We sell development kits to people who build vision software. They keep asking for a desktop camera that finds a person or a toy vehicle by itself and turns to follow it.

Please design a pan-tilt AI camera gimbal to these needs:

1. Volume: 500 a year.
2. Picture: at least 4 megapixels, with a view of 55° or wider. Recognition runs inside the product, without a computer.
3. Travel: pan at least 300°; tilt at least 80° above and 80° below level.
4. Speed: 200°/s on both axes, reached within 0.1 s from rest.
5. Footprint: no more than 80 × 80 mm on the desk. In every pose the whole product stays inside a cylinder 120 mm across and 130 mm high.
6. Mass: no more than 260 g.
7. It stands loose on a smooth desk, and must not creep round when it pans.
8. A hand may lean on top of the camera for a moment, with 50 N straight down.
9. Supply: 12 to 24 V DC, no more than 27 W. Our lead has an XT30 (2+2) plug, which carries power and CAN, and enters at the rear.
10. Connections on the camera: USB-C; a replaceable 2.4 GHz antenna on an SMA thread (1/4-36); and, at the back, a port for four 0.64 mm pins at 2.54 mm, giving 0.3 A at 5 V.
11. The camera also takes a standard 1/4-20 tripod screw, 4.5 mm long, from below.
12. It hears and speaks, and lights a face in a dark room. It must be silent while it stands still.
13. Use: indoors, dry, up to 35 °C, with recognition running all day.
14. Customers take the camera off and refit it with one hand tool.

**Design reasoning**

## What following a person asks of the motors

200°/s is 3.5 rad/s; reaching it in 0.1 s takes 35 rad/s². I don't yet know the inertia, so I bound it: all 234 g at the largest swept radius, 52 mm, gives 0.234 × 0.052² = 0.00063 kg·m². That needs 0.022 N·m. The real figure is lower, because most of the mass lies near the axes.

- **Pan:** a 3506-class hollow-shaft servo, rated 0.05 N·m and 1,250 rpm.
- **Tilt:** a 3008-class one, rated 0.04 N·m and 1,160 rpm. The tilt axis runs through the centre of the camera cube, so little weight is left to hold: an estimated 85 g, 3 mm off the axis, asks 0.085 × 9.81 × 0.003 = 0.0025 N·m.

Both drive directly. Their bare speeds are over 30 times the need, and their torque is enough without a gear.

## Choices that fix the layout

| Choice | Taken | Alternative | Why it loses |
|---|---|---|---|
| Drive | Direct, brushless | Geared servos | Gears bring noise beside a microphone, and backlash. They would hold the head without power, which direct drives don't |
| Head support | One cranked arm | Fork with two uprights | The second upright stands before the USB-C flank and needs a bearing in line with the motor |
| Pan lead | Flat spiral, 345° of travel | Slip ring | Only 5.9 mm is free under the motor's well, and endless pan isn't asked for |
| Pan motor | Sunk into the base | On its roof | The rotor's seat is at 10.5 mm instead of 20, which saves 9.5 mm of height |
| Shells | Powder-printed nylon | Injection moulding | The arm's closed, cranked channel would have to be split lengthwise and joined; 500 a year doesn't justify tools |

## Stacking the height

The pan motor is 21.5 mm long and stands rotor down. With a 2.5 mm end wall and a 0.5 mm recess, the arm's cap ends at 35 mm. The cube's lower edges swing at a radius of 27 mm. The tilt axis is at 65 mm, which leaves 3 mm over the cap; an axis below 62 mm would make them collide.

The lens sits 4.5 mm beside the pan axis. Centring it would push the arm out by as much and widen the swept circle from about 103 to 106 mm.

## A hand on the camera

The 50 N acts 4.5 mm beyond the pan axis, and the arm stands on the other side. Its weakest section is the 45° slope, 18 × 6.6 mm with an 8 × 3.4 mm channel. The lever there is 42 mm: 50 × 42 / 122 mm³ = 17 MPa. The R3 inside corner raises this to an estimated 25 MPa, against about 48 MPa for the nylon.

The estimated drop is at least 3.5 mm; an arm 13 mm wide, with 86 mm³, would drop 5 mm. With the cube tilted about 45°, its edge touches the cap after 3 mm.

The tilt motor's own bearings carry the overhang. They are 8.9 mm apart and the load is 28.3 mm beyond the nearer one, which sees 50 × 37.2 / 8.9 = 210 N. This must be proved on the chosen servo.

## Six wires past two turning joints

- **Pan:** six 0.9 mm wires leave the power board, pass a gate that grips them, make about two turns of flat spiral under the well and rise through the 4.5 mm shaft. Panning winds the spiral by half a turn either way, so the wire bends instead of twisting.
- **Arm:** a six-way harness runs inside the channel between the two motors, which never move against each other.
- **Tilt:** four wires, 5 V and CAN, pass the second shaft in one row, 3.9 mm wide. Tilting twists them by up to 90° either way; their life, and the spiral's, has to be proved by cycling a sample.

Stops protect the leads. In pan, a 9° tooth on the arm meets a 6° one in the base, which leaves 345°. In tilt, an 18° lug runs in a 198° track, which leaves ±90°. They suit a hand or slow homing. A runaway at speed could crush them, so the servos' position limits must brake first.

## The camera as its own heat sink

A fan would break the silence. The cube's middle is a finned aluminium frame, with a web behind the processor. A 9 × 9 mm pad, squeezed to 1.2 mm, passes 1 W with a rise of 0.0012 / (3 × 0.000081) = 5 K.

Three stacked boards split the work: sensor, lights and microphone in front; processor and radio in the middle; ports behind. A bought 5 MP module with a 65° lens gives the picture.

## Pieces

| Piece | Material | Process | What the process asks |
|---|---|---|---|
| Base shell, base cover, arm, head, bezel | PA12 | Powder printing | 0.3 mm play at most still faces, 0.5 mm or more between printed faces that pass each other; ways out for the powder |
| Frame | Aluminium 6063-T6 | Extruded, sawn, milled, anodised | Fins along the length; pockets reached from the two ends |
| Window | Acrylic, 1 mm | Laser cutting | A flat outline |
| Four boards | FR4 | Etched, placed, reflowed | Parts soldered before assembly |

Bought, among others: servos with encoder and CAN driver, camera module, connectors, speaker, antenna, rubber feet and screws.

## Supply

Peaks at 12 V are 0.79 A for pan, 0.64 A for tilt and 0.75 A for the 5 V converter: 2.18 A, or 26 W. The power board has a 3 A fuse and reverse-polarity protection. Its 12 V converter can't regulate from a 12 V supply; it passes it through, and the servos get about 11 V at full load.

## Order of assembly and service

1. Build the cube: core board on the frame, then sensor board and bezel, then interface board.
2. Draw the harness through the arm, plug each motor, slide it in and drive three M2 screws.
3. Fit the antenna socket to the head, and screw the head to the tilt rotor while its front is open.
4. Set the arm into the base and screw the pan rotor from below.
5. Slide the power board 1.5 mm back, so that its inlet enters the wall. Lay the spiral, close the cover, fit the feet.
6. Plug two leads onto the cube, push it in and drive four screws from behind.

Taking the camera off reverses step 6. Laying the leads' loops back is fiddly.

## Check against the brief

| Target | Verdict |
|---|---|
| 500 a year | Met: no piece needs a mould; the frame needs an extrusion die |
| 4 MP, 55°, own recognition | Pixels: met, 5 MP. View: 65° is the diagonal; across the width, about 3.6 mm on a 1/4 inch sensor, it is 2 × atan(1.8 / 3.46) = 55°, with no margin. The buyer must say which is meant; for the width, the module needs a shorter lens. Recognition: a vision processor is on board; to be tested with its software |
| Pan 300°, tilt ±80° | Met: 345°, ±90°. Beyond 45 to 53° down, depending on the pan, the picture's centre shows the base. With the lens turned up, a plug that stands out more than 11 mm behind the camera would hit the arm's cap, even at 80°. With such a plug the upward tilt is missed: it takes an angled plug or a higher tilt axis, and I have to ask which plug will be used |
| 200°/s in 0.1 s | Met by torque: inertia and weight ask at most 0.022 N·m for pan and 0.025 N·m for tilt, against pan's cap of 0.03 and tilt's rated 0.04 |
| 80 × 80 mm; 120 × 130 mm cylinder | Met: 71 × 68 mm; about 103 mm across and 115 mm high at the worst tilt |
| 260 g | Met as drawn: 234 g. That leaves 26 g for the stronger tilt servo, whose mass isn't known yet |
| No creeping | To be tested: at a friction of 0.7 the feet hold 0.7 × 2.30 N × 38.5 mm = 0.062 N·m against 0.05; dust would use up that margin. I therefore cap the torque at 0.03 N·m in the pan driver's settings, still above the 0.022 asked; a friction of 0.35 then holds |
| 50 N | To be tested: with the hand at the middle of the top, arm at an estimated 25 of 48 MPa, bearing at 210 N. At the far edge of the flat top: missed, as the bearing sees 50 × 50.2 / 8.9 = 282 N, above the roughly 220 N static rating of its size. The tilt servo needs bearings rated well above 282 N, which may make it thicker; such a servo has to be found, and the cup fitted to it. The arm holds there: the lever grows from 42 to 55 mm, which gives 25 × 55 / 42 = 33 MPa. At 13 mm wide it would reach 46 MPa, with almost no margin, so it is 18 mm. A lasting load must be far smaller, as nylon creeps |
| 12 to 24 V, 27 W, XT30 (2+2) | Inlet: met. At 12 V: met, 26 W, with about 11 V at the servos. At 24 V: met. With both servos at full torque and full speed, a converter of 95% efficiency would take 26.2 / 0.95 = 27.5 W, but 0.05 × 131 + 0.04 × 121 = 11.4 W of the 26.2 is shaft power at over 1,100 rpm. At 200°/s that shrinks to 0.09 × 3.5 = 0.3 W, which leaves (26.2 − 11.4 + 0.3) / 0.95 = 15.9 W |
| USB-C, SMA, rear port | Connectors: met. The port is limited to 0.35 A; its voltage at 0.3 A, after the drop along the leads, is to be tested |
| Tripod screw | Met: the thread is clear with the lens turned to the ceiling. A screw longer than 5.8 mm would reach the core board |
| Sound, light, silence | To be tested: loudness, light on a face, and any hum of the servos as they hold still. Speaker, microphone and four white LEDs are fitted; there is no fan or gear |
| 35 °C all day | To be tested: the pad's 5 K is only the step to the frame. The cube can take 1.15 A at 5 V, or 5.8 W; how far its lasting share warms the frame above the room, and the chips against their limits, has to be worked out first. Too hot, the frame needs deeper fins |
| One hand tool | Missed: a 1.5 mm key drives the screws and the four-way plug pulls by hand, but the antenna lead's plug lies 9.5 mm deep behind a notch 9.4 mm wide, and needs tweezers to refit. An MMCX plug, which fingers can snap on and off, must replace this U.FL one, with its socket on the interface board's rear face and a short lead to the core board that stays in the cube; the socket's place and the signal loss have to be worked out |

Without power the head turns freely, and no joint is sealed. I accept both for a desk.

The model that follows still has the small tilt bearings and the buried antenna plug, and I won't release it until both are changed.

design.py (build123d, millimetres) builds the pieces and their assembly, and ends with product, the parts list, where each made piece names the folder of its shop programs. Its other words: bodies: what moves as one, the first standing still; joins: how the copies of a body hold; joints: a tree, each at 0 in the pose drawn; stops: copies that meet at the end of a range; cables: drawn only; order: each copy with the way it comes from, and how far; show: about six seconds of the product at work; yearly: how many are made in a year; spec: the ratings, loads, sizes and flows of such a product; drives: what moves each axis; tools: tool points with their payload. Part 1 of 2:

FILE: design.py
"""Pan-tilt AI camera gimbal: two direct-drive servos in printed nylon shells carry a finned camera cube."""
from math import atan2, cos, degrees, radians, sin, sqrt, tan

from build123d import *


# ---- Fits
PLAY, RUN_GAP = 0.3, 0.5  # a side, at printed faces that stand still, and that pass each other
RIM_GAP = 0.2  # bezel and rear cover stop short of the frame, so that their posts clamp the boards
LEAD_IN, GLUE_GAP = 0.4, 0.2
EDGE = 0.4  # broken outer edges of the printed shells
M2_CLEAR, M25_CLEAR = 2.4, 2.9
M2_HEAD, M25_HEAD = 4.5, 4.7  # ISO 10642 and ISO 7046 heads
CAP_SEAT_D = 4.6  # counterbore for an ISO 4762 M2 head

# ---- Axes
PITCH_Z = 65
CUBE_X = 4.5  # the lens, beside the yaw axis
YAW_TRAVEL, PITCH_TRAVEL = 345 / 2, 90  # each way from the middle, to the stops
YAW_POSE = 3

# ---- Servos, along their axis from the rotor's face
YAW_D, YAW_STACK = 35, 6
PITCH_D, PITCH_STACK = 30, 8
POLES, SLOTS = 14, 12
ROTOR_FACE_T, BELL_T, MAGNET_T, AIR_GAP = 2.5, 0.9, 1.3, 0.25
SHAFT_D, SHAFT_BORE = 6, 4.5
PILOT_D, PILOT_H = 6.8, 1
BEARING_D, BEARING_W, BALL_D = 10, 3, 1.2  # MR106ZZ
TUBE_D, HUB_D, TOOTH_W, SHOE_T = 12, 14.6, 1.8, 0.8
BEARING_Z, STACK_Z, COIL_END = 2.8, 4, 1.1
PLATE_Z, DRIVER_Z, LID_Z = 5.5, 8.5, 14.3  # each plus the stack's length
CASE_T, DRIVER_T = 1.2, 1
ROTOR_PCD, ROTOR_HOLE_ANGLE, LID_PCD = {YAW_D: 16, PITCH_D: 14}, 35, 23.5  # a rotor's four holes lie on a rectangle
CLOCK_R, CLOCK_D, CLOCK_H = 11, 2.5, 1.6  # a hole in the rotor's face, and the height of the peg that clocks it
LID_THREAD, ROTOR_SCREW_L, ROTOR_SINK = 5, 4, 0.5
MOTOR_SOCKET_R, TERMINAL_Y = 9.5, 4
YAW_L, PITCH_L = (stack + LID_Z + CASE_T for stack in (YAW_STACK, PITCH_STACK))

# ---- Wire-to-board connectors: ways, pitch, depth and height of the socket
SIX_WAY, SERVO_WAY, FOUR_WAY, TWO_WAY = (6, 2, 6, 4.8), (6, 1.5, 4.6, 3.2), (4, 1.5, 4.6, 3.2), (2, 1.25, 4.2, 3.4)
SOCKET_WALL, PLUG_OUT, PLUG_GRIP = 0.6, 2, 0.02

# ---- Arm
CAP_D, CAP_TOP, SKIRT_Z, CAP_RECESS_D = 38.4, 35, 21, 30
RECESS, END_WALL, HEAD_SINK = 0.5, 2.5, 0.2
CUP_D, CUP_X, CUP_L, RIM_R = 33.6, -46, 13.3, 0.7
CUP_RECESS_D, SADDLE = 29, 90
ARM_W, ARM_WALL, ARM_SIDE = 18, 1.6, 5  # the channel, 8 x 3.4 at its narrowest, passes a servo plug end first
ARM_LOW, ARM_HIGH, ARM_INNER_X = 25.2, 34.7, -35.6
KNEE_OUT_X, KNEE_IN_X = -28, -28.2  # where the 45 degree slope starts, below and above
KNEE_R, NECK_R = 3, 1  # blends in the crank's inside corners, and where it meets the cup
WIRE_WINDOW_Z, WIRE_SLOT_W, NECK_Z = 44.5, 7.2, 39  # from NECK_Z up, the channel is as narrow as its window
YAW_FACE_Z = CAP_TOP - RECESS - END_WALL - YAW_L
PITCH_FACE_X = CUP_X + RECESS + END_WALL + PITCH_L
SEAM_X = CUP_X + CUP_L
PITCH_LUG, PITCH_LUG_L = (15, 33), 1.6  # degrees behind the bottom
CAP_TOOTH, YAW_LUG_H, YAW_FLANK = 9, 3.7, 17  # yaw stop: degrees wide, height, and a lean of its flanks that friction locks
COLLAR_TOOTH = 360 - 2 * YAW_TRAVEL - CAP_TOOTH  # narrower, as the collar's wall backs it

# ---- Base
BASE_W, BASE_D, BASE_H, BASE_R = 71, 68, 20, 8
BASE_WALL = 1.8
FOOT_D, FOOT_H, BASE_LIFT = 8, 1.5, 0.5  # rubber feet take the yaw drive's reaction into the table
FEET = [(x, y) for x in (-28, 28) for y in (-26.5, 26.5)]
COLLAR_FOOT_D, COLLAR_TOP_D, COLLAR_H, COLLAR_BORE = 48, 41, 3.6, 39.8
WELL_BORE, WELL_D = YAW_D + 2 * RUN_GAP, 39.4
FLOOR_T = 2.5  # a rotor screw enters 2 mm, and its tip stays 0.9 from the coils
TRACK_Z = SKIRT_Z - YAW_LUG_H - RUN_GAP
COVER_T, COVER_PAD_T, COVER_BOSS_D, COVER_SINK = 1.6, 2.6, 7, 0.5
COVER_SCREWS = [(x, y) for x in (-19.8, 19.8) for y in (-27.7, 27.7)]
FENCE_R, FENCE_T, GATE_Y, GATE_WALL = 16, 1.2, (-15, -8.6), 1.6  # a ring under the well houses the yaw lead's spiral, and a gate grips its outer end
SPIRAL_R, SPIRAL_Z, SPIRAL_TURNS = 13.4, 5.2, 2  # its radius and height at the gate
INLET_X, INLET_Z, INLET_OPENING = -8, BASE_LIFT + 7.7, (16.6, 6.4)
INLET_W, INLET_H, INLET_L, INLET_DEPTH, INLET_Y = 14, 5.4, 10.5, 7, 33.4  # XT30 (2+2), right-angled
POWER_PINS, POWER_PIN_D, POWER_LEG_D = (4.2, -0.8), 2, 1.5  # XT30: 5 mm apart
CAN_PIN_X, CAN_PIN_PITCH, CAN_PIN_D = -4.8, 2, 0.7
LEG_BACK, LEG_OUT = 1.2, 0.8
POWER_T, POWER_X, POWER_Y, POWER_HOLE_D = 1.6, 33.1, (-15.5, 23.6), 2.4  # a horseshoe round the ring
POWER_TAB, POWER_MOUTH, POWER_SLIDE = (15.9, 31.8), 16.5, 1.5  # the inlet's tab, the opening, and how far it slides back into place
POWER_TOP = INLET_Z - INLET_H / 2
POWER_SCREWS = [(-22.8, -3.6), (-20, 15.6), (20.3, -12.3), (12.4, 28.3)]
POWER_SOCKET = (-24.9, -15)  # at the board's front edge, where a finger reaches it through the open bottom
INLET_LEGS = [(INLET_X + x, INLET_Y - INLET_L - LEG_BACK, POWER_LEG_D + 0.3) for x in POWER_PINS]
INLET_LEGS += [(INLET_X + CAN_PIN_X, INLET_Y - INLET_L - LEG_BACK - back, CAN_PIN_D + 0.3) for back in (0, CAN_PIN_PITCH)]

# ---- Camera cube, in its own frame: origin at its centre, x across, y up, z forward
CUBE, CUBE_R, SCREW_PITCH = 40, 7, 26
BEZEL_L, FRAME_L, REAR_L = 8.5, 16.5, 11.5
FRONT_Z = (BEZEL_L + FRAME_L + REAR_L) / 2
FRAME_FRONT = FRONT_Z - BEZEL_L
FRAME_REAR = FRAME_FRONT - FRAME_L
CORNERS = [(x * SCREW_PITCH / 2, y * SCREW_PITCH / 2) for x in (-1, 1) for y in (-1, 1)]
POST_D, POST_HEAD_D, POST_FLOOR = 4.4, 6.6, 1.4

# Frame, from its rear face
FIN_H, FIN_T, FIN_PITCH, FIN_COUNT, FIN_ROOT_R = 2, 1, 4, 8, 0.9
FLAT_W, TRIPOD_D, TRIPOD_Z, TRIPOD_SINK_D = 13, 6.35, 12, 7.6  # 1/4-20 UNC tripod thread
POCKET, POCKET_LOW, BOSS_IN, POCKET_R, BOSS_R = 16.2, -14.5, 10.4, 2.5, 1.5
WEB_Z, LEDGE_Z = (6, 8.2), 10.3
RELIEF_Y, RELIEF_DEPTH = (-4.5, 7.3), 0.5  # across the right ledge, and half a turn on across the left one
VOIDS, VOID_R = [(-8, 8, 6.3, 14.5), (-7.5, 7.5, -13.3, -7.3)], 2  # ways through the web
FRAME_THREAD = 5.5
RADIO_GAP_W, RADIO_GAP_L, RADIO_GAP_LEAN, RADIO_GAP_R, RADIO_GAP_Y = 23.5, 8, 24, 3, 15.2
FIN_STEP_L, FIN_STEP_X, FIN_STEP_R = 6.2, 12.5, 1.6  # the two fins beside the gap are cut back
FIN_STUB_L = 2.4  # and go on as stubs on the bezel's tongue

# Bezel and window
WINDOW, WINDOW_T, WINDOW_HOLE_D, MASK_T, BEZEL_WALL = 37.4, 1, 4.6, 1, 1.8
FRONT_SEAT = 3  # depth of the screws' seats
LENS_APERTURE, LED_APERTURE, MIC_PORT, PIPE_D, PIPE_L = 6, 5, 1.2, 1.5, 5
LEDS = [(x, y) for x in (-7, 6) for y in (-7.5, 7.5)]
INDICATORS = [(-7.4, y) for y in (-3, 0, 3)]
MIC, MIC_D, MIC_H = (12.2, 7.4), 4, 1.5
GRILLE_D, GRILLE_PITCH, GRILLE_Z = 1.2, 2.1, 3.4
SPEAKER_SIZE = (12, 6, 2.5)

# Head: rear cover and sleeve
REAR_WALL, BACK_T, REAR_SEAT = 1.8, 1.8, 4.5
SLEEVE_GAP = 0.8
NOTCH_L, NOTCH_W, NOTCH_Z = 2.2, (9, 12), 11.3  # lets the speaker's sound out
GROOVE_W, GROOVE_X, KEYHOLE_L = 5, -22.6, 7  # the camera lead's way
ACCESSORY_HOLES, ACCESSORY_D = [(x, y) for x in (-12, 12) for y in (-8, 8)], 2
PORT_X, PORT_SLOT, PORT_PITCH, PORT_H = 5, (14.2, 3.2), 2.54, 8.5
USB_Z, USB_RECESS, USB_OPENING, USB_RECESS_DEPTH = -11.2, (13, 6.8), (9.6, 3.8), 1
USB_X = CUBE / 2 - USB_RECESS_DEPTH - PLAY  # a USB-C plug goes home with its moulding 0.45 from the mouth
BUTTONS_X, BUTTON_Y, BUTTON_Z, BUTTON_HOLE_D = (-7.7, -2.2), 12.3, -10.5, 3.2
SMA_X, SMA_Z, SMA_D, SMA_THREAD, SMA_FLANGE, SMA_TAIL = 5.5, -11.3, 6.35, 10, 2, 2.6  # SMA, 1/4-36 UNS
SMA_PITCH, SMA_AF, SMA_NUT_D, SMA_NUT_T = 25.4 / 36, 8, 8.4, 1.6
SMA_WALL, SMA_BOSS_W = 3.7, 12.4  # the wall is thickened between a pocket that keys the flange and a seat for the ring nut
SMA_FLOOR = SMA_WALL - SMA_NUT_T
SMA_Y = CUBE / 2 - SMA_WALL
ANTENNA_L, ANTENNA_FOOT_D, ANTENNA_TIP_D, ANTENNA_RING, ANTENNA_GAP = 27.3, 9.4, 8, 3.7, 1.2
ANTENNA_THREAD = SMA_THREAD - SMA_WALL - ANTENNA_GAP

# The three stacked boards
BOARD, BOARD_R, BOARD_HOLE_D = 32, 2, 2.2
SENSOR_T, CORE_T, INTERFACE_T = 1.2, 1.2, 1.6
SENSOR_TOP, CORE_Z, INTERFACE_Z = FRAME_FRONT + SENSOR_T, FRAME_REAR + LEDGE_Z, FRAME_REAR - INTERFACE_T
SPEAKER_NOTCH = (-10.5, 16)  # its floor, its width
CORE_SCREWS = [(-13, 7.3), (13, -7.3)]
FRONT_STACK, REAR_STACK = (12, 2.4), (0, -10.3)  # board-to-board connectors
STACK_WAYS, STACK_PITCH, STACK_SIZE, STACK_SLOT = 24, 0.8, (12, 3.8, 3.7), (10, 1.4, 3)
STACK_HEIGHTS = (5, 10)
PROCESSOR, PROCESSOR_H, PAD_T = 9, 0.9, 1.5  # the pad is squeezed by a fifth
RADIO, RADIO_AT = 12, (0, 8.8)
COAX_AT, COAX_H = (SMA_X, 10.6), 1.7
COAX_NOTCH = (9.4, 7.8)  # in the interface board, over the U.FL socket: its width, its floor
FLEX_PLUG_X, FLEX_PLUG = FRONT_STACK[0], (3.6, 8.6)
CAMERA_SOCKET, SPEAKER_SOCKET = (-9, 0), (-2, -12.3)
PORT_PINS = [(PORT_X, (k - 1.5) * PORT_PITCH) for k in range(4)]
USB_LEG, USB_LEG_HOLE_D = (0.3, 0.8), 1.1  # the USB-C shell's four legs are soldered through the board, and take a wrench on the plug
USB_LEGS = [(USB_X - back, side * 4.32) for back in (4, 6.8) for side in (-1, 1)]

# ---- Wires
WIRE_D, WIRE_R, LANE = 0.9, 2.9, 1  # AWG 26 flex wire, 65 strands of 0.05 in FEP; its bend radius and its spacing in a shaft
COAX_D, COAX_R = 1.13, 3.5

CUT = Mode.SUBTRACT


def block(x0, x1, y0, y1, z0, z1, mode=Mode.ADD):
    """A box between two corners."""
    with Locations((x0, y0, z0)):
        Box(x1 - x0, y1 - y0, z1 - z0, align=Align.MIN, mode=mode)


def rod(d, z0, z1, mode=Mode.ADD):
    """A cylinder along z at each current location."""
    with Locations((0, 0, (z0 + z1) / 2)):
        Cylinder(d / 2, z1 - z0, mode=mode)


def section(*points, plane=Plane.XZ):
    """A closed outline of straight lines; on the default plane its points are (radius, z)."""
    with BuildSketch(plane) as outline:
        Polygon(*points, align=None)
    return outline.sketch


def ring(r0, r1, z0, z1, start=0):
    """The section of a ring, turned about z to the angle where a sector starts."""
    return section((r0, z0), (r1, z0), (r1, z1), (r0, z1), plane=Plane.XZ.rotated((0, 0, start)))


def rounded(x0, x1, y0, y1, r, z=0):
    """A rectangle with round corners, level at z."""
    with BuildSketch(Plane.XY.offset(z)) as outline:
        with Locations(((x0 + x1) / 2, (y0 + y1) / 2)):
            RectangleRounded(x1 - x0, y1 - y0, r)
    return outline.sketch


def square(size, z=0):
    """A square whose corners are concentric with the cube's."""
    return rounded(-size / 2, size / 2, -size / 2, size / 2, CUBE_R - (CUBE - size) / 2, z)


def countersink(d, head, depth, sunk=0):
    """A hole down from each current location, for a 90 degree head that lies `sunk` below it."""
    with Locations((0, 0, -sunk)):
        CounterSinkHole(d / 2, head / 2, depth, counter_sink_angle=90)
    if sunk:
        rod(head, -sunk, 0, CUT)


def rotor_holes(d):
    return GridLocations(ROTOR_PCD[d] * cos(radians(ROTOR_HOLE_ANGLE)), ROTOR_PCD[d] * sin(radians(ROTOR_HOLE_ANGLE)), 2, 2)


def lid_holes():
    return PolarLocations(LID_PCD / 2, 3)


def socket_width(ways, pitch):
    return (ways - 1) * pitch + 4


# ======== Printed shells

def clock_peg():
    """Stands on a rotor's seat, in the rotor's own frame"""
    r = (CLOCK_D - PLAY) / 2
    with BuildPart() as peg:
        with Locations((CLOCK_R, 0, 0)):
            rod(2 * r, -1, CLOCK_H)
        chamfer(peg.edges().sort_by(Axis.Z)[-1], LEAD_IN)
    return peg.part


def stop_tooth(hanging):
    """A tooth of the yaw stop, on +x and widest at its root. The hanging and the standing one meet flank on flank."""
    middle, sense = SKIRT_Z - (YAW_LUG_H + RUN_GAP) / 2, 1 if hanging else -1
    tip, root = middle - sense * (YAW_LUG_H - RUN_GAP) / 2, middle + sense * (YAW_LUG_H + RUN_GAP)
    inner, outer = WELL_BORE / 2, COLLAR_BORE / 2 + (-RUN_GAP if hanging else RUN_GAP)
    half = radians(CAP_TOOTH if hanging else COLLAR_TOOTH) / 2
    with BuildPart() as tooth:
        for x in (inner - 1, outer + 1):
            widths = [(x * tan(half) + abs(z - middle) * way * tan(radians(YAW_FLANK)), z) for z, way in ((tip, -1), (root, 1))]
            add(section(*widths, *[(-y, z) for y, z in reversed(widths)], plane=Plane.YZ.offset(x)))
        loft()
        revolve(ring(inner, outer, tip, root, -20), Axis.Z, 40, mode=Mode.INTERSECT)
    return tooth.part


def make_base_shell():
    inner_w, inner_d, roof = BASE_W - 2 * BASE_WALL, BASE_D - 2 * BASE_WALL, BASE_H - BASE_WALL
    floor, top, tooth, peg = YAW_FACE_Z - FLOOR_T, BASE_H + COLLAR_H, stop_tooth(False), clock_peg()
    ledge, fence_z, lead = BASE_LIFT + COVER_PAD_T, BASE_LIFT + COVER_T + RUN_GAP, (LANE + WIRE_D) / 2
    with BuildPart() as shell:
        with BuildSketch(Plane.XY.offset(BASE_LIFT)):
            RectangleRounded(BASE_W, BASE_D, BASE_R)
        extrude(amount=BASE_H - BASE_LIFT)
        chamfer(shell.edges().filter_by(Plane.XY), EDGE)
        with BuildSketch():
            RectangleRounded(inner_w, inner_d, BASE_R - BASE_WALL)
        extrude(amount=roof, mode=CUT)
        chamfer(shell.faces().sort_by(Axis.Z)[0].inner_wires()[0].edges(), LEAD_IN)
        # collar, and the well under it in which the yaw rotor stands
        revolve(section((0, floor), (WELL_D / 2 - 1, floor), (WELL_D / 2, floor + 1), (WELL_D / 2, TRACK_Z - 3), (WELL_D / 2 + 3, TRACK_Z),
                        (WELL_D / 2 + 3, BASE_H), (COLLAR_FOOT_D / 2, BASE_H), (COLLAR_TOP_D / 2, top), (0, top)), Axis.Z)
        revolve(section((0, YAW_FACE_Z), (WELL_BORE / 2, YAW_FACE_Z), (WELL_BORE / 2, TRACK_Z - LEAD_IN), (WELL_BORE / 2 + LEAD_IN, TRACK_Z),
                        (COLLAR_BORE / 2, TRACK_Z), (COLLAR_BORE / 2, top - PLAY), (COLLAR_BORE / 2 + PLAY, top), (0, top)), Axis.Z, mode=CUT)
        # yaw stop
        add(Rot(0, 0, 180) * tooth)
        # the rotor's pilot, peg and screws, and a keyhole that passes the lead's plug
        rod(PILOT_D + 0.4, floor, YAW_FACE_Z, CUT)
        add(Pos(0, 0, YAW_FACE_Z) * peg)
        extrude(rounded(-2.1, 2.1, -KEYHOLE_L, KEYHOLE_L, 1, floor), FLOOR_T, mode=CUT)
        with Locations(Plane(origin=(0, 0, floor), z_dir=(0, 0, -1), x_dir=(1, 0, 0))), rotor_holes(YAW_D):
            countersink(M25_CLEAR, M25_HEAD, FLOOR_T, ROTOR_SINK)
        # the ring round the lead's spiral, and its gate, where two ribs bite into the insulation
        revolve(ring(FENCE_R, FENCE_R + FENCE_T, fence_z, floor), Axis.Z)
        extrude(rounded(SPIRAL_R - lead - GATE_WALL, SPIRAL_R + lead + GATE_WALL, *GATE_Y, 0.8, fence_z), floor + 1.5 - fence_z)
        extrude(rounded(SPIRAL_R - lead, SPIRAL_R + lead, GATE_Y[0] - 1, 0, 0.5, fence_z), floor - fence_z, mode=CUT)
        with Locations((SPIRAL_R, GATE_Y[0] + 2)), GridLocations(2 * lead + 0.7, 1, 2, 1):
            rod(1, fence_z + LEAD_IN, floor)
        # bosses for the cover's screws, webbed to the walls, and a ledge over each foot
        for x, y in COVER_SCREWS:
            with Locations(Location((x, y, 0), 90 if y > 0 else -90)):
                block(0, inner_d / 2 - abs(y), -1.5, 1.5, ledge, roof)
        for x, y in FEET:
            with Locations(Location((x, y, 0), degrees(atan2(y, x)))):
                block(2.5, BASE_R - BASE_WALL, -1, 1, ledge, roof)
        with Locations(*COVER_SCREWS):
            rod(COVER_BOSS_D, ledge, roof)
            rod(2.3, ledge, BASE_LIFT + 12, CUT)
        # bosses for the power board
        with Locations(*POWER_SCREWS):
            rod(5, POWER_TOP, roof)
            rod(1.7, POWER_TOP, POWER_TOP + 6.5, CUT)
        with BuildSketch(Plane.XZ.offset(-BASE_D / 2)):
            with Locations((INLET_X, INLET_Z)):
                RectangleRounded(*INLET_OPENING, 1)
        extrude(amount=BASE_WALL, mode=CUT)
    return shell.part


def make_base_cover():
    w, d, r = (size - 2 * (BASE_WALL + PLAY) for size in (BASE_W, BASE_D, 2 * BASE_R))
    with BuildPart() as cover:
        with BuildSketch():
            RectangleRounded(w, d, r / 2)
        extrude(amount=COVER_PAD_T)
        chamfer(cover.edges().filter_by(Plane.XY), PLAY)
        # thinned inside a rim, with a pad at each screw and each foot
        with BuildSketch(Plane.XY.offset(COVER_T)):
            RectangleRounded(w - 3, d - 3, r / 2 - 1.5)
            with Locations(*COVER_SCREWS, *FEET):
                Circle(FOOT_D / 2 + 1.5, mode=CUT)
        extrude(amount=COVER_PAD_T, mode=CUT)
        with Locations(*POWER_SCREWS):
            rod(5.6, COVER_T - 0.5, COVER_PAD_T, CUT)
        with Locations(*FEET):
            rod(FOOT_D + 0.4, 0, FOOT_H - BASE_LIFT, CUT)
        with Locations(*[Location((x, y, 0), (180, 0, 0)) for x, y in COVER_SCREWS]):
            countersink(3.4, 6, COVER_PAD_T, COVER_SINK)
    return cover.part


def crank(inset):
    """The arm's side outline, drawn in by inset."""
    slide = inset * (sqrt(2) - 1)
    low, high, outer, inner = ARM_LOW + inset, ARM_HIGH - inset, CUP_X + inset, ARM_INNER_X - inset
    knee_out, knee_in = KNEE_OUT_X + slide, KNEE_IN_X - slide
    root, neck = -YAW_D / 2 + 3, PITCH_Z - PITCH_D / 2 + 3
    return section((root, low), (root, high), (knee_in, high), (inner, high + knee_in - inner),
                   (inner, neck), (outer, neck), (outer, low + knee_out - outer), (knee_out, low))


def knees(edges, inset):
    """The crank's two inside corners."""
    return edges.filter_by(Axis.Y).filter_by_position(Axis.X, ARM_INNER_X - inset, KNEE_IN_X).filter_by_position(Axis.Z, ARM_HIGH - inset, WIRE_WINDOW_Z)


def make_arm():
    cap_r, cup_r, cap_bore, cup_bore = CAP_D / 2, CUP_D / 2, YAW_D / 2 + PLAY, PITCH_D / 2 + PLAY
    yaw_seat, pitch_seat, tooth = CAP_TOP - RECESS - END_WALL, RECESS + END_WALL, stop_tooth(True)
    cup_plane = Plane(origin=(CUP_X, 0, PITCH_Z), x_dir=(0, 0, -1), z_dir=(1, 0, 0))
    with BuildPart() as cup:  # along z from its outer face; angles run from the bottom toward the rear
        rod(CUP_D, 0, CUP_L)
        fillet(cup.edges().sort_by(Axis.Z)[0], RIM_R)
    with BuildPart() as lug:  # the pitch stop, and a saddle over the arm: the motor rests on it, so that the cheeks carry the head and not the cup's thin wall
        saddle_r = PITCH_D / 2
        revolve(section((saddle_r, pitch_seat), (cup_r - 1, pitch_seat), (cup_r - 1, CUP_L - LEAD_IN), (cup_bore, CUP_L - LEAD_IN), (saddle_r, CUP_L - 2 * LEAD_IN),
                        plane=Plane.XZ.rotated((0, 0, -SADDLE / 2))), Axis.Z, SADDLE)
        revolve(ring(PITCH_D / 2 + RUN_GAP, cup_r, CUP_L - 1, CUP_L + PITCH_LUG_L, PITCH_LUG[0]), Axis.Z, PITCH_LUG[1] - PITCH_LUG[0])
    with BuildPart() as cup_room:
        rod(CUP_RECESS_D, 0, RECESS)
        revolve(section((0, pitch_seat), (cup_bore, pitch_seat), (cup_bore, CUP_L - LEAD_IN), (cup_bore + LEAD_IN, CUP_L), (0, CUP_L)), Axis.Z)
    with BuildPart() as channel:
        extrude(crank(ARM_WALL), ARM_W / 2 - ARM_SIDE, both=True)
        fillet(knees(channel.edges(), ARM_WALL), KNEE_R)
        block(-cap_r - 2, 0, -ARM_W, ARM_W, yaw_seat, CAP_TOP, CUT)
        extrude(section((CUP_X + ARM_WALL, WIRE_WINDOW_Z + 1), (CUP_X + pitch_seat, PITCH_Z - cup_bore), (CUP_X + pitch_seat, PITCH_Z), (CUP_X, PITCH_Z)), ARM_W, both=True, mode=CUT)
        with GridLocations(1, WIRE_SLOT_W + 2, 1, 2):
            block(CUP_X, 0, -1, 1, NECK_Z, PITCH_Z, CUT)
    with BuildPart() as blends:
        y, z = ARM_W / 2 + NECK_R, PITCH_Z - sqrt((cup_r + NECK_R) ** 2 - (ARM_W / 2 + NECK_R) ** 2)
        with BuildSketch(Plane.YZ.offset(CUP_X + RIM_R)):
            Polygon((-y, z), (y, z), (0, PITCH_Z), align=None)
            with Locations((-y, z), (y, z)):
                Circle(NECK_R, mode=CUT)
        extrude(amount=ARM_INNER_X - PLAY - CUP_X - RIM_R)
    with BuildPart() as arm:
        extrude(crank(0), ARM_W / 2, both=True)
        fillet(knees(arm.edges(), 0), KNEE_R)
        chamfer(arm.edges().filter_by(Plane.XZ).filter_by_position(Axis.Z, 0, PITCH_Z - cup_r).filter_by_position(Axis.X, CUP_X - 1, -cap_r), PLAY)
        with BuildSketch(Plane.XZ) as cap:
            Polygon((0, SKIRT_Z), (cap_r, SKIRT_Z), (cap_r, CAP_TOP), (0, CAP_TOP), align=None)
            fillet(cap.vertices().sort_by_distance((cap_r, CAP_TOP, 0))[0], RIM_R)
        revolve(axis=Axis.Z)
        add(cup_plane * cup.part)
        add(blends.part)
        # motor seats, and the recess in each end wall
        revolve(section((0, SKIRT_Z), (cap_bore + LEAD_IN, SKIRT_Z), (cap_bore, SKIRT_Z + LEAD_IN), (cap_bore, yaw_seat), (0, yaw_seat)), Axis.Z, mode=CUT)
        rod(CAP_RECESS_D, CAP_TOP - RECESS, CAP_TOP, CUT)
        add(cup_plane * cup_room.part, mode=CUT)
        add(cup_plane * lug.part)
        # yaw stop
        add(tooth)
        # the lead's channel, its window, and slots by which it follows each motor in
        add(channel.part, mode=CUT)
        with BuildSketch(Plane.YZ.offset(ARM_INNER_X - ARM_WALL - 1)):
            with Locations((0, WIRE_WINDOW_Z)):
                RectangleRounded(WIRE_SLOT_W, 9, NECK_R, align=(Align.CENTER, Align.MIN))
        extrude(amount=CUP_L, mode=CUT)
        block(-cap_r - 1, -cap_bore + 1, ARM_SIDE - ARM_W / 2, ARM_W / 2 - ARM_SIDE, SKIRT_Z, ARM_LOW + ARM_WALL + 1, CUT)
        with Locations((0, 0, CAP_TOP - RECESS)), lid_holes():
            countersink(M2_CLEAR, M2_HEAD, END_WALL, HEAD_SINK)
        with Locations(Plane(origin=(CUP_X + RECESS, 0, PITCH_Z), x_dir=(0, 0, 1), z_dir=(-1, 0, 0))), lid_holes():
            countersink(M2_CLEAR, M2_HEAD, END_WALL, HEAD_SINK)
    return arm.part


def make_head():
    """The cube's rear cover, in one piece with the sleeve over the pitch rotor."""
    half, sleeve_r, bore = CUBE / 2, CUP_D / 2, PITCH_D / 2 + PLAY
    mouth, face, end = SEAM_X + RUN_GAP - CUBE_X, PITCH_FACE_X - CUBE_X, -half - SLEEVE_GAP
    back, seat, rim = -FRONT_Z + BACK_T, -FRONT_Z + REAR_SEAT, FRAME_REAR - RIM_GAP
    sleeve_plane, peg = Plane(origin=(0, 0, 0), x_dir=(0, -1, 0), z_dir=(1, 0, 0)), clock_peg()
    with BuildPart() as sleeve:  # along z; angles run from the bottom toward the rear
        revolve(section((bore + LEAD_IN, mouth), (sleeve_r, mouth), (sleeve_r, -half + 1), (0, -half + 1), (0, face), (bore, face), (bore, mouth + LEAD_IN)), Axis.Z)
        # the track of the cup's stop lug
        revolve(ring(bore - 1, sleeve_r + 1, mouth, mouth + PITCH_LUG_L, PITCH_LUG[0] - PITCH_TRAVEL), Axis.Z, PITCH_LUG[1] - PITCH_LUG[0] + 2 * PITCH_TRAVEL, mode=CUT)
    with BuildPart() as head:
        add(sleeve_plane * sleeve.part)
        block(end, 0, -half, half, rim, half, CUT)
        extrude(square(CUBE, -FRONT_Z), REAR_L - RIM_GAP)
        chamfer(head.faces().sort_by(Axis.Z)[0].edges(), PLAY)
        extrude(square(CUBE - 2 * REAR_WALL, back), REAR_L - BACK_T, mode=CUT)
        extrude(section((end - NOTCH_L, -NOTCH_W[0] / 2), (end, -NOTCH_W[1] / 2), (end, NOTCH_W[1] / 2), (end - NOTCH_L, NOTCH_W[0] / 2),
                        plane=Plane.XY.offset(NOTCH_Z)), sleeve_r, dir=(0, 0, 1), mode=CUT)
        # the rotor's pilot, peg and screws, a keyhole that passes the lead's plug, and the lead's way into the cover
        add(Plane(origin=(face, 0, 0), x_dir=(0, 1, 0), z_dir=(-1, 0, 0)) * peg)
        block(face, end, -GROOVE_W / 2, GROOVE_W / 2, -KEYHOLE_L, 0, CUT)
        with Locations(sleeve_plane):
            rod(PILOT_D + 0.4, face, end, CUT)
            rod(ROTOR_PCD[PITCH_D] + M25_HEAD + 0.6, face + FLOOR_T, REAR_WALL - half, CUT)
        with Locations(sleeve_plane.offset(face + FLOOR_T)), rotor_holes(PITCH_D):
            countersink(M25_CLEAR, M25_HEAD, FLOOR_T, ROTOR_SINK)
        block(GROOVE_X, -half + REAR_WALL, -GROOVE_W / 2, GROOVE_W / 2, INTERFACE_Z - FOUR_WAY[3], 0, CUT)
        # posts that clamp the interface board to the frame
        with Locations(*CORNERS):
            rod(POST_HEAD_D, back, seat + POST_FLOOR)
            rod(POST_D, back, INTERFACE_Z)
        with Locations(*ACCESSORY_HOLES):
            rod(4.6, back, back + 2)
            rod(ACCESSORY_D, -FRONT_Z, back + 2, CUT)
        with Locations(*CORNERS):
            rod(CAP_SEAT_D, -FRONT_Z, seat, CUT)
            rod(M2_CLEAR, seat, INTERFACE_Z, CUT)
        # rear socket, with a lead-in on the inside
        with BuildSketch(Plane.XY.offset(-FRONT_Z)):
            with Locations((PORT_X, 0)):
                SlotOverall(*PORT_SLOT, rotation=90)
        extrude(amount=BACK_T, mode=CUT)
        chamfer(head.edges(Select.LAST).group_by(Axis.Z)[-1], 2 * LEAD_IN)
        # USB-C, in a recess for the plug's moulding; inside, its opening runs on to the rim, so that the cube goes in straight
        for size, depth in ((USB_RECESS, USB_RECESS_DEPTH), (USB_OPENING, REAR_WALL)):
            with BuildSketch(Plane.YZ.offset(half)):
                with Locations((0, USB_Z)):
                    SlotOverall(*size)
            extrude(amount=-depth, mode=CUT)
        block(half - REAR_WALL, half - USB_RECESS_DEPTH, -USB_OPENING[0] / 2, USB_OPENING[0] / 2, USB_Z, rim, CUT)
        # two buttons, and the antenna socket: a hexagonal pocket keys its flange, and its ring nut lies sunk under the antenna's foot
        block(SMA_X - SMA_BOSS_W / 2, SMA_X + SMA_BOSS_W / 2, SMA_Y, half - 1, back, rim)
        block(SMA_X - SMA_BOSS_W / 2, SMA_X + SMA_BOSS_W / 2, SMA_Y - SMA_FLANGE, SMA_Y, back, INTERFACE_Z - PLAY)
        with BuildSketch(Plane.XZ.offset(-half)):
            with Locations(*[(x, BUTTON_Z) for x in BUTTONS_X]):
                Circle(BUTTON_HOLE_D / 2)
            with Locations((SMA_X, SMA_Z)):
                Circle(SMA_D / 2 + PLAY / 2)
        extrude(amount=SMA_WALL + SMA_FLANGE, mode=CUT)
        with BuildSketch(Plane.XZ.offset(-SMA_Y)):
            with Locations((SMA_X, SMA_Z)):
                RegularPolygon(SMA_AF / 2 + PLAY / 2, 6, major_radius=False)
        extrude(amount=SMA_FLANGE, mode=CUT)
        with BuildSketch(Plane.XZ.offset(-half)):
            with Locations((SMA_X, SMA_Z)):
                Circle(SMA_NUT_D / 2 + PLAY)
                Rectangle(SMA_NUT_D / 2, SMA_NUT_D, align=(Align.CENTER, Align.MIN))
        extrude(amount=SMA_NUT_T, mode=CUT)
    return head.part


# ======== Frame, bezel and window

def fin_outline(z=0):
    """The outside of the extruded section."""
    half = CUBE / 2
    with BuildSketch(Plane.XY.offset(z)) as outline:
        RectangleRounded(CUBE - 2 * FIN_H, CUBE - 2 * FIN_H, CUBE_R - FIN_H)
        with PolarLocations(half - FIN_H, 4), GridLocations(1, FIN_PITCH, 1, FIN_COUNT):
            SlotOverall(2 * FIN_H, FIN_T)
        with PolarLocations((half - CUBE_R) * sqrt(2) + CUBE_R - FIN_H, 4, start_angle=45):
            SlotOverall(2 * FIN_H, FIN_T)
        with Locations((0, FIN_H - half)):
            RectangleRounded(FLAT_W, 2 * FIN_H, FIN_T / 2)
        # grown and shrunk again, which rounds every fin's root
        offset(amount=FIN_ROOT_R)
        offset(amount=-FIN_ROOT_R)
    return outline.sketch


def cross_outline(inset, z):
    """The pocket between the frame's four screw bosses, drawn in by inset."""
    far, low, near = POCKET - inset, POCKET_LOW + inset, BOSS_IN - inset
    with BuildSketch(Plane.XY.offset(z)) as outline:
        Rectangle(2 * far, 2 * near)
        with Locations((0, (far + low) / 2)):
            Rectangle(2 * near, far - low)
        corners = outline.vertices().sort_by_distance((0, 0, 0))
        bosses, ends = corners[:4], corners[4:]
        fillet(ends, POCKET_R - inset)
        fillet([outline.vertices().sort_by_distance(v)[0] for v in bosses], BOSS_R + inset)
    return outline.sketch


def radio_gap(inset, y, front):
    """The gap in the frame's top that the bezel's tongue fills, seen from above; front is the frame's front face."""
    lean = tan(radians(RADIO_GAP_LEAN))
    mouth, depth = RADIO_GAP_W / 2 - inset / cos(radians(RADIO_GAP_LEAN)), RADIO_GAP_L - inset
    with BuildSketch(Plane.XZ.offset(-y)) as outline:
        Polygon((-mouth, front), (depth * lean - mouth, front - depth), (mouth - depth * lean, front - depth), (mouth, front), align=None)
        fillet(outline.vertices().group_by(Axis.Y)[0], RADIO_GAP_R - inset)
    return outline.sketch


def frame_section():
    with BuildSketch() as outline:
        add(fin_outline())
        for void in VOIDS:
            add(rounded(*void, VOID_R), mode=CUT)
    return outline.sketch


def make_frame():
    half = CUBE / 2
    with BuildPart() as frame:
        extrude(frame_section(), FRAME_L)
        # pockets from both ends leave a web that takes the processor's heat, and two ledges for the core board
        extrude(cross_outline(0, 0), WEB_Z[0], mode=CUT)
        extrude(cross_outline(0, LEDGE_Z), FRAME_L - LEDGE_Z, mode=CUT)
        chamfer([edge for end in (0, -1) for edge in frame.faces().sort_by(Axis.Z)[end].inner_wires()[0].edges()], PLAY)
        extrude(rounded(-BOSS_IN, BOSS_IN, POCKET_LOW, POCKET, POCKET_R, WEB_Z[1]), LEDGE_Z - WEB_Z[1], mode=CUT)
        # each ledge is relieved under the board's tracks and vias, and bears only at the grounded screw pad and a bare corner
        for turn in (0, 180):
            extrude(rounded(0, POCKET, *RELIEF_Y, POCKET_R, LEDGE_Z).rotate(Axis.Z, turn), -RELIEF_DEPTH, mode=CUT)
        extrude(radio_gap(0, RADIO_GAP_Y, FRAME_L), half - RADIO_GAP_Y, dir=(0, 1, 0), mode=CUT)
        with BuildSketch(Plane.XZ.offset(-half)):
            with Locations((0, FRAME_L)):
                RectangleRounded(2 * FIN_STEP_X, 2 * FIN_STEP_L, FIN_STEP_R)
        extrude(amount=FIN_H, mode=CUT)
        with Locations(*CORNERS):
            rod(2, 0, FRAME_THREAD, CUT)
            rod(2, FRAME_L - FRAME_THREAD, FRAME_L, CUT)
            rod(1.6, 0, FRAME_L, CUT)
        with Locations(*CORE_SCREWS):
            rod(2, WEB_Z[0], LEDGE_Z, CUT)
        with Locations(Plane.XZ.offset(half)), Locations((0, TRIPOD_Z)):
            countersink(TRIPOD_D, TRIPOD_SINK_D, half + POCKET_LOW)
    return frame.part


def make_bezel():
    """From its rear rim, z = 0. Its plate behind the window masks all but lens, lights and microphone."""
    half, seat = CUBE / 2, BEZEL_L - FRONT_SEAT
    mask = BEZEL_L - WINDOW_T - MASK_T
    tongue_y = BOARD / 2 + PLAY
    with BuildPart() as tongue:
        extrude(fin_outline(-RADIO_GAP_L), RADIO_GAP_L)
        extrude(radio_gap(PLAY, tongue_y, 0), half - tongue_y, dir=(0, 1, 0), mode=Mode.INTERSECT)
        with Locations((-FIN_PITCH * 2.5, 0), (FIN_PITCH * 2.5, 0)):
            block(-FIN_PITCH / 2, FIN_PITCH / 2, half - FIN_H, half, -RADIO_GAP_L, -FIN_STUB_L, CUT)
        extrude(tongue.faces().sort_by(Axis.Z)[-1], RIM_GAP)
    with BuildPart() as bezel:
        extrude(square(CUBE, RIM_GAP), BEZEL_L - RIM_GAP)
        chamfer(bezel.faces().sort_by(Axis.Z)[-1].edges(), 0.2)
        extrude(square(WINDOW + 2 * PLAY, BEZEL_L - WINDOW_T), WINDOW_T, mode=CUT)
        extrude(square(CUBE - 2 * BEZEL_WALL), mask, mode=CUT)
        block(-RADIO_GAP_W / 2, RADIO_GAP_W / 2, tongue_y, half - 1, RIM_GAP, 2)
        add(tongue.part)
        # posts that clamp the sensor board to the frame
        with Locations(*CORNERS):
            rod(POST_HEAD_D, seat - POST_FLOOR, mask)
            rod(POST_D, SENSOR_T, mask)
            rod(CAP_SEAT_D, seat, BEZEL_L, CUT)
            rod(M2_CLEAR, 0, seat, CUT)
        # a bar that holds the light pipes, and the microphone's duct
        with BuildSketch(Plane.XY.offset(mask)):
            with Locations(INDICATORS[1]):
                SlotOverall(9.4, 3.4, rotation=90)
        extrude(amount=-1.5)
        with Locations(MIC):
            rod(3.2, SENSOR_T + MIC_H + PLAY, mask)
            rod(MIC_PORT, 0, BEZEL_L, CUT)
        with Locations(*INDICATORS):
            rod(PIPE_D + GLUE_GAP, 0, BEZEL_L, CUT)
        with Locations(*LEDS):
            rod(LED_APERTURE, 0, BEZEL_L, CUT)
        rod(LENS_APERTURE, 0, BEZEL_L, CUT)
        # speaker grille, facing the notch in the sleeve
        with BuildSketch(Plane.YZ.offset(-half)):
            with Locations((0, GRILLE_Z)), GridLocations(GRILLE_PITCH, GRILLE_PITCH, 4, 2):
                Circle(GRILLE_D / 2)
        extrude(amount=BEZEL_WALL, mode=CUT)
    return bezel.part


def make_window():
    with BuildPart() as window:
        extrude(square(WINDOW), WINDOW_T)
        with Locations(*CORNERS):
            Hole(WINDOW_HOLE_D / 2)
        with Locations(MIC):
            Hole(MIC_PORT / 2)
    return window.part


# ======== Bare boards

def make_power_board():
    with BuildPart() as board:
        with BuildSketch() as outline:
            add(rounded(-POWER_X, POWER_X, *POWER_Y, BOARD_R))
            add(rounded(-POWER_TAB[0], POWER_TAB[0], 0, POWER_TAB[1], BOARD_R))
            with Locations((0, POWER_SLIDE / 2)):
                SlotCenterToCenter(POWER_SLIDE, 2 * (FENCE_R + FENCE_T + RUN_GAP), rotation=90, mode=CUT)
            Rectangle(2 * POWER_MOUTH, BASE_D, align=(Align.CENTER, Align.MAX), mode=CUT)
            fillet([v for v in outline.vertices() if abs(abs(v.X) - POWER_MOUTH) < 0.01 or abs(abs(v.X) - POWER_TAB[0]) + abs(v.Y - POWER_Y[1]) < 0.01], 0.8)
        extrude(amount=POWER_T)
        with Locations(*POWER_SCREWS):
            Hole(POWER_HOLE_D / 2)
        for x, y, d in INLET_LEGS:
            with Locations((x, y)):
                Hole(d / 2)
    return board.part


def make_sensor_board():
    floor, width = SPEAKER_NOTCH
    with BuildPart() as board:
        extrude(rounded(-BOARD / 2, BOARD / 2, -BOARD / 2, BOARD / 2, BOARD_R), SENSOR_T)
        extrude(rounded(-BOARD, floor, -width / 2, width / 2, 1), SENSOR_T, mode=CUT)
        with Locations(*CORNERS):
            Hole(BOARD_HOLE_D / 2)
    return board.part


def make_core_board():
    with BuildPart() as board:
        extrude(cross_outline(PLAY, 0), CORE_T)
        with Locations(*CORE_SCREWS):
            Hole(BOARD_HOLE_D / 2)
    return board.part


def make_interface_board():
    with BuildPart() as board:
        extrude(rounded(-BOARD / 2, BOARD / 2, -BOARD / 2, BOARD / 2, BOARD_R), INTERFACE_T)
        # room for the antenna socket's flange; its lead is plugged onto the core board through this notch
        extrude(rounded(SMA_X - COAX_NOTCH[0] / 2, SMA_X + COAX_NOTCH[0] / 2, COAX_NOTCH[1], BOARD, 1), INTERFACE_T, mode=CUT)
        with Locations(*CORNERS):
            Hole(BOARD_HOLE_D / 2)
        with Locations(*PORT_PINS):
            Hole(0.5)
        with Locations(*USB_LEGS):
            Hole(USB_LEG_HOLE_D / 2)
    return board.part

# ======== The parts of a bought servo, along z from its rotor's face

def make_rotor(d, stack):
    """Face, bell and hollow shaft."""
    r, bore, shaft = d / 2, SHAFT_BORE / 2, SHAFT_D / 2
    rim, tip = stack + PLATE_Z - 0.3, stack + DRIVER_Z - 0.4
    with BuildPart() as rotor:
        revolve(section((bore + PLAY, -PILOT_H), (PILOT_D / 2 - PLAY, -PILOT_H), (PILOT_D / 2, PLAY - PILOT_H), (PILOT_D / 2, 0), (r - 0.5, 0), (r, 0.5),
                        (r, rim), (r - BELL_T, rim), (r - BELL_T, ROTOR_FACE_T), (shaft + 0.6, ROTOR_FACE_T), (shaft + 0.6, BEARING_Z),
                        (shaft, BEARING_Z), (shaft, tip), (bore + PLAY, tip), (bore, tip - PLAY), (bore, PLAY - PILOT_H)), Axis.Z)
        with rotor_holes(d):
            rod(2.5, 0, ROTOR_FACE_T, CUT)
        with Locations((CLOCK_R, 0)):
            rod(CLOCK_D, 0, CLOCK_H + LEAD_IN, CUT)
    return rotor.part


def make_magnets(d, stack):
    r = d / 2 - BELL_T
    with BuildPart() as magnets:
        with BuildSketch(Plane.XY.offset(STACK_Z)):
            Circle(r)
            Circle(r - MAGNET_T, mode=CUT)
            with PolarLocations(r - MAGNET_T, POLES):
                Rectangle(1.8, 1, mode=CUT)
        extrude(amount=stack)
    return magnets.part


def stator_radius(d):
    return d / 2 - BELL_T - MAGNET_T - AIR_GAP


def make_stator(d, stack):
    r = stator_radius(d)
    with BuildPart() as stator:
        with BuildSketch(Plane.XY.offset(STACK_Z)):
            Circle(r)
            Circle(r - SHOE_T, mode=CUT)
            with PolarLocations(r, SLOTS, start_angle=180 / SLOTS):
                Rectangle(3, 1.2, mode=CUT)
            with PolarLocations(r / 2, SLOTS):
                Rectangle(r - SHOE_T, TOOTH_W)
            Circle(HUB_D / 2)
            Circle(TUBE_D / 2, mode=CUT)
        extrude(amount=stack)
    return stator.part


def make_winding(d, stack):
    """A coil on each tooth, and the ring of their connections."""
    inner, outer = HUB_D / 2 + 0.3, stator_radius(d) - SHOE_T - 0.5
    with BuildPart() as coil:
        for r in (inner, outer):
            with BuildSketch(Plane.YZ.offset(r)):
                with Locations((0, STACK_Z + stack / 2)):
                    RectangleRounded(2 * r * tan(radians(13)), stack + 2 * COIL_END, COIL_END)
        loft()
        block(0, d, -TOOTH_W / 2, TOOTH_W / 2, STACK_Z, STACK_Z + stack, CUT)
    with BuildPart() as winding:
        with PolarLocations(0, SLOTS):
            add(coil.part)
        revolve(ring(inner - 0.7, inner + 0.4, STACK_Z + stack + 0.2, STACK_Z + stack + 0.8), Axis.Z)
    return winding.part


def make_motor_housing(d, stack):
    """Bearing tube, plate, and the wall round the driver, with a window at the socket."""
    r, tube, seat = d / 2, TUBE_D / 2, BEARING_D / 2
    plate, driver, lid = stack + PLATE_Z, stack + DRIVER_Z, stack + LID_Z
    top, width = plate + CASE_T, socket_width(*SERVO_WAY[:2]) + 0.4
    with BuildPart() as housing:
        revolve(section((seat, BEARING_Z), (tube, BEARING_Z), (tube, plate), (r, plate), (r, lid), (r - CASE_T, lid), (r - CASE_T, driver),
                        (r - 2 * CASE_T, driver), (r - 2 * CASE_T, top), (seat, top), (seat, top - BEARING_W), (seat - 0.5, top - BEARING_W),
                        (seat - 0.5, BEARING_Z + BEARING_W), (seat, BEARING_Z + BEARING_W)), Axis.Z)
        block(-r, 0, -width / 2, width / 2, driver + DRIVER_T, lid, CUT)
    return housing.part


def make_motor_lid(d, stack):
    lid = stack + LID_Z
    with BuildPart() as cover:
        rod(d, lid, lid + CASE_T)
        chamfer(cover.edges().sort_by(Axis.Z)[-1], LEAD_IN)
        with lid_holes():
            rod(3.8, stack + DRIVER_Z + DRIVER_T, lid)
            rod(2, lid + CASE_T - LID_THREAD, lid + CASE_T, CUT)
    return cover.part


def make_driver(d, stack):
    """Round board: controller, bridge and lead terminal on top, the 15-bit encoder chip below."""
    z = stack + DRIVER_Z
    top = z + DRIVER_T
    with BuildPart() as driver:
        rod(d - 2 * CASE_T, z, top)
        rod(SHAFT_D, z, top, CUT)
        block(-1, 4, -10.5, -5.5, top, top + 0.9)
        block(4.5, 8.5, -3, 1, top, top + 0.9)
        block(5, 8, 4, 7, top, top + 0.9)
        block(-2.5, 2.5, TERMINAL_Y, TERMINAL_Y + 3.5, top, top + 4)
        block(5, 8, -1.5, 1.5, z - 0.9, z)
    return driver.part


def make_encoder_magnet():
    with BuildPart() as magnet:
        revolve(section((SHAFT_D / 2, 0), (3.6, 0), (3.6, 0.2), (4.6, 0.2), (4.6, 1.4), (SHAFT_D / 2, 1.4)), Axis.Z)
    return magnet.part


def make_inner_ring():
    track = (SHAFT_D + BEARING_D) / 4
    with BuildPart() as inner:
        revolve(ring(SHAFT_D / 2, track - 0.4, 0, BEARING_W), Axis.Z)
        with Locations((0, 0, BEARING_W / 2)):
            Torus(track, BALL_D / 2 + 0.02, mode=CUT)
    return inner.part


def make_outer_ring():
    """With its balls and both shields."""
    track, r = (SHAFT_D + BEARING_D) / 4, BEARING_D / 2
    shield, race = track - 0.35, track + 0.4
    with BuildPart() as outer:
        revolve(section((shield, 0), (r, 0), (r, BEARING_W), (shield, BEARING_W), (shield, BEARING_W - 0.3), (race, BEARING_W - 0.3), (race, 0.3), (shield, 0.3)), Axis.Z)
        with Locations((0, 0, BEARING_W / 2)), PolarLocations(track, 8, start_angle=0):
            Sphere(BALL_D / 2, rotation=(0, 0, 180))
    return outer.part


# ======== Bought connectors and electric parts; each stands on its board at z = 0

def make_socket(ways, pitch, depth, height):
    """Side entry: its mouth is at y = 0, and has a keyway."""
    w = socket_width(ways, pitch) / 2
    with BuildPart() as socket:
        block(-w, w, 0, depth, 0, height)
        block(SOCKET_WALL - w, w - SOCKET_WALL, 0, depth - 1.2, SOCKET_WALL, height - SOCKET_WALL, CUT)
        block(-0.8, 0.8, 0, 2, height - SOCKET_WALL, height, CUT)
    return socket.part


def make_plug(ways, pitch, depth, height):
    w = socket_width(ways, pitch) / 2 - SOCKET_WALL + PLUG_GRIP
    with BuildPart() as plug:
        block(-w, w, -PLUG_OUT, depth - 1.2, SOCKET_WALL, height - SOCKET_WALL)
        chamfer(plug.faces().sort_by(Axis.Y)[-1].edges(), PLAY)
        block(-0.7, 0.7, -PLUG_OUT, 1.8, height - SOCKET_WALL, height - 0.2)
    return plug.part


def make_inlet():
    """XT30 (2+2) housing about its middle line; its mouth is at y = 0 and faces +y."""
    w, h = INLET_W / 2, INLET_H / 2
    with BuildPart() as inlet:
        block(-w, w, -INLET_L, 0, -h, h)
        block(-w - 0.9, w + 0.9, -6, -0.8, -0.4, 0.4)
        # the power pocket is keyed by two bevelled corners
        extrude(section((6.2, -2.1), (6.2, 2.1), (-2, 2.1), (-3, 1.1), (-3, -1.1), (-2, -2.1)), INLET_DEPTH, dir=(0, -1, 0), mode=CUT)
        block(CAN_PIN_X - 1.4, CAN_PIN_X + 1.3, -INLET_DEPTH, 0, -2.1, 2.1, CUT)
        with Locations(Plane.XZ):
            with Locations(*[(x, 0) for x in POWER_PINS]):
                rod(POWER_PIN_D, 0, INLET_L, CUT)
            with Locations((CAN_PIN_X, 0)), GridLocations(1, CAN_PIN_PITCH, 1, 2):
                rod(CAN_PIN_D, 0, INLET_L, CUT)
    return inlet.part


def make_inlet_pin(d, leg_d, up=0, back=0):
    """A pin of the inlet, `up` above its middle line, with the leg that goes down through the board."""
    leg_y = INLET_L + LEG_BACK + back
    with BuildPart() as pin:
        with Locations(Plane.XZ), Locations((0, up)):
            rod(d, 1, leg_y + leg_d / 2 + 0.1)
        fillet(pin.edges().sort_by(Axis.Y)[-1], 0.4 * d)
        with Locations((0, -leg_y)):
            rod(leg_d, -INLET_H / 2 - POWER_T - LEG_OUT, up)
    return pin.part


def make_stack_socket():
    (w, d, h), (slot_w, slot_d, slot_h) = STACK_SIZE, STACK_SLOT
    with BuildPart() as socket:
        block(-w / 2, w / 2, -d / 2, d / 2, 0, h)
        block(-slot_w / 2, slot_w / 2, -slot_d / 2, slot_d / 2, h - slot_h, h, CUT)
    return socket.part


def make_stack_header(gap):
    """For boards that lie `gap` apart, or up to 0.5 more."""
    (w, d, h), (slot_w, slot_d, slot_h) = STACK_SIZE, STACK_SLOT
    with BuildPart() as header:
        block(-w / 2, w / 2, -d / 2, d / 2, 0, gap - h - 0.2)
        block(-slot_w / 2, slot_w / 2, -slot_d / 2, slot_d / 2, 0, gap - h + slot_h - 0.4)
        chamfer(header.faces().sort_by(Axis.Z)[-1].edges(), PLAY)
    return header.part


def make_slab(size, height):
    """A chip, shielded module or pad."""
    with BuildPart() as slab:
        extrude(rounded(-size / 2, size / 2, -size / 2, size / 2, 0.4), height)
    return slab.part


def make_disc(d, height):
    with BuildPart() as disc:
        rod(d, 0, height)
    return disc.part


def make_foot():
    with BuildPart() as foot:
        revolve(section((0, 0), (FOOT_D / 2, 0), (0.42 * FOOT_D, -FOOT_H), (0, -FOOT_H)), Axis.Z)
    return foot.part


def make_camera_module():
    """Sensor holder and lens barrel, with the flex tail and its plug."""
    w, d = FLEX_PLUG
    with BuildPart() as module:
        block(-4.25, 4.25, -4.25, 4.25, 0, 3)
        rod(7.4, 3, 4.4)
        rod(5.6, 3.4, 4.4, CUT)
        block(4.25, FLEX_PLUG_X, -3.4, 3.4, 1.2, 1.5)
        block(FLEX_PLUG_X - w / 2, FLEX_PLUG_X + w / 2, -d / 2, d / 2, 0, 1.6)
    return module.part


def make_lens():
    with BuildPart() as lens:
        revolve(section((0, 3.4), (2.8, 3.4), (2.8, 4.8), (2.6, 5), (1.9, 5), (0.8, 4.5), (0, 4.6)), Axis.Z)
    return lens.part


def make_led():
    with BuildPart() as led:
        rod(3, 0, 5.9)
        fillet(led.edges().sort_by(Axis.Z)[-1], 1.4)
        rod(4.8, 0, 1.2)
    return led.part


def make_speaker():
    w, h, t = SPEAKER_SIZE
    with BuildPart() as speaker:
        extrude(rounded(-w / 2, w / 2, -h / 2, h / 2, 1), t)
        extrude(rounded(1 - w / 2, w / 2 - 1, 1 - h / 2, h / 2 - 1, 0.5), 0.5, mode=CUT)
    return speaker.part


def make_usb_socket():
    """USB-C receptacle on a riser, mouth 8.34 x 2.56 at y = 0, facing -y."""
    centre, (leg_t, leg_w) = INTERFACE_Z - USB_Z, USB_LEG
    with BuildPart() as socket:
        block(-3.5, 3.5, 3, 7.3, 0, centre)
        with Locations(*[(y, USB_X - x) for x, y in USB_LEGS]):
            block(-leg_t / 2, leg_t / 2, -leg_w / 2, leg_w / 2, -INTERFACE_T - LEG_OUT, centre - 0.5)
        for size, depth, mode in (((8.94, 3.16), 7.3, Mode.ADD), ((8.34, 2.56), 6.2, CUT)):
            with BuildSketch(Plane.XZ):
                with Locations((0, centre)):
                    SlotOverall(*size)
            extrude(amount=-depth, mode=mode)
        block(-3.35, 3.35, 1.5, 6.5, centre - 0.35, centre + 0.35)
    return socket.part


def make_port_socket():
    """Four-way socket strip for 0.64 mm square pins at 2.54 mm."""
    with BuildPart() as socket:
        block(-PORT_PITCH / 2, PORT_PITCH / 2, -2 * PORT_PITCH - 0.2, 2 * PORT_PITCH + 0.2, 0, PORT_H)
        with GridLocations(1, PORT_PITCH, 1, 4):
            rod(0.7, -INTERFACE_T - LEG_OUT, 0)
            block(-0.5, 0.5, -0.5, 0.5, 2, PORT_H, CUT)
            block(-0.85, 0.85, -0.85, 0.85, PORT_H - 0.6, PORT_H, CUT)
    return socket.part


def make_button():
    """Side-push tactile switch; its plunger points to +y."""
    with BuildPart() as button:
        block(-2.25, 2.25, -1.7, 1.7, 0, 3.6)
        with Locations(Plane.XZ), Locations((0, INTERFACE_Z - BUTTON_Z)):
            rod(2, BUTTON_Y + REAR_WALL + 0.4 - CUBE / 2, -1.7)
    return button.part


def make_coax_socket():
    """U.FL receptacle."""
    with BuildPart() as socket:
        block(-1.3, 1.3, -1.3, 1.3, 0, 0.35)
        rod(2, 0, 1.25)
    return socket.part


def make_coax_plug():
    with BuildPart() as plug:
        rod(2.8, 0.35, 2.4)
        block(0, 2.8, -0.7, 0.7, COAX_H - 0.7, COAX_H + 0.6)
        rod(2, 0.35, 1.25, CUT)
    return plug.part


def make_antenna_socket():
    """SMA bulkhead jack; its flange bears at z = 0."""
    with BuildPart() as socket:
        with BuildSketch():
            RegularPolygon(SMA_AF / 2, 6, major_radius=False)
        extrude(amount=-SMA_FLANGE)
        rod(SMA_D, 0, SMA_THREAD)
        rod(2.6, -SMA_FLANGE - SMA_TAIL, 0)
        rod(4.6, SMA_THREAD - 2, SMA_THREAD, CUT)
    return socket.part


def make_antenna_nut():
    """Ring nut, with two slots for a pin driver."""
    with BuildPart() as nut:
        revolve(ring(SMA_D / 2, SMA_NUT_D / 2, 0, SMA_NUT_T), Axis.Z)
        block(-SMA_NUT_D, SMA_NUT_D, -0.5, 0.5, SMA_NUT_T - 0.6, SMA_NUT_T, CUT)
    return nut.part


def make_antenna():
    foot, tip, top = ANTENNA_FOOT_D / 2, ANTENNA_TIP_D / 2, ANTENNA_L
    with BuildPart() as antenna:
        with BuildSketch(Plane.XZ) as outline:
            with BuildLine():
                Polyline((0, top), (0, ANTENNA_THREAD), (SMA_D / 2, ANTENNA_THREAD), (SMA_D / 2, 0), (foot - PLAY, 0), (foot, PLAY), (foot, ANTENNA_RING - 0.3),
                         (foot - 0.4, ANTENNA_RING - 0.2), (foot - 0.4, ANTENNA_RING + 0.2), (foot, ANTENNA_RING + 0.3), (tip, top - 0.7))
                TangentArc((0, top), (tip, top - 0.7), tangent=(1, 0))
            make_face()
            fillet(outline.vertices().sort_by_distance((tip, top, 0))[0], 0.8)
        revolve(axis=Axis.Z)
    return antenna.part


# ======== Screws

def hex_socket(key, z):
    with BuildSketch(Plane.XY.offset(z)) as outline:
        RegularPolygon(key / 2, 6, major_radius=False)
    return outline.sketch


def cross_recess(d, z):
    with PolarLocations(0, 2, angular_range=180):
        block(-0.45 * d, 0.45 * d, -0.1 * d, 0.1 * d, z - 0.4 * d, z, CUT)


def make_cap_screw(length):
    """ISO 4762 M2."""
    with BuildPart() as screw:
        revolve(section((0, -length), (0.8, -length), (1, 0.2 - length), (1, 0), (1.9, 0), (1.9, 1.8), (1.7, 2), (0, 2)), Axis.Z)
        extrude(hex_socket(1.5, 2), -1.1, mode=CUT)
    return screw.part


def make_countersunk_screw(d, head, length, key=None):
    """ISO 10642 with a key, and ISO 7046 with a cross recess."""
    with BuildPart() as screw:
        revolve(section((0, -length), (0.4 * d, -length), (d / 2, 0.1 * d - length), (d / 2, (d - head) / 2), (head / 2, 0), (0, 0)), Axis.Z)
        if key:
            extrude(hex_socket(key, 0), -0.45 * d, mode=CUT)
        else:
            cross_recess(d, 0)
    return screw.part
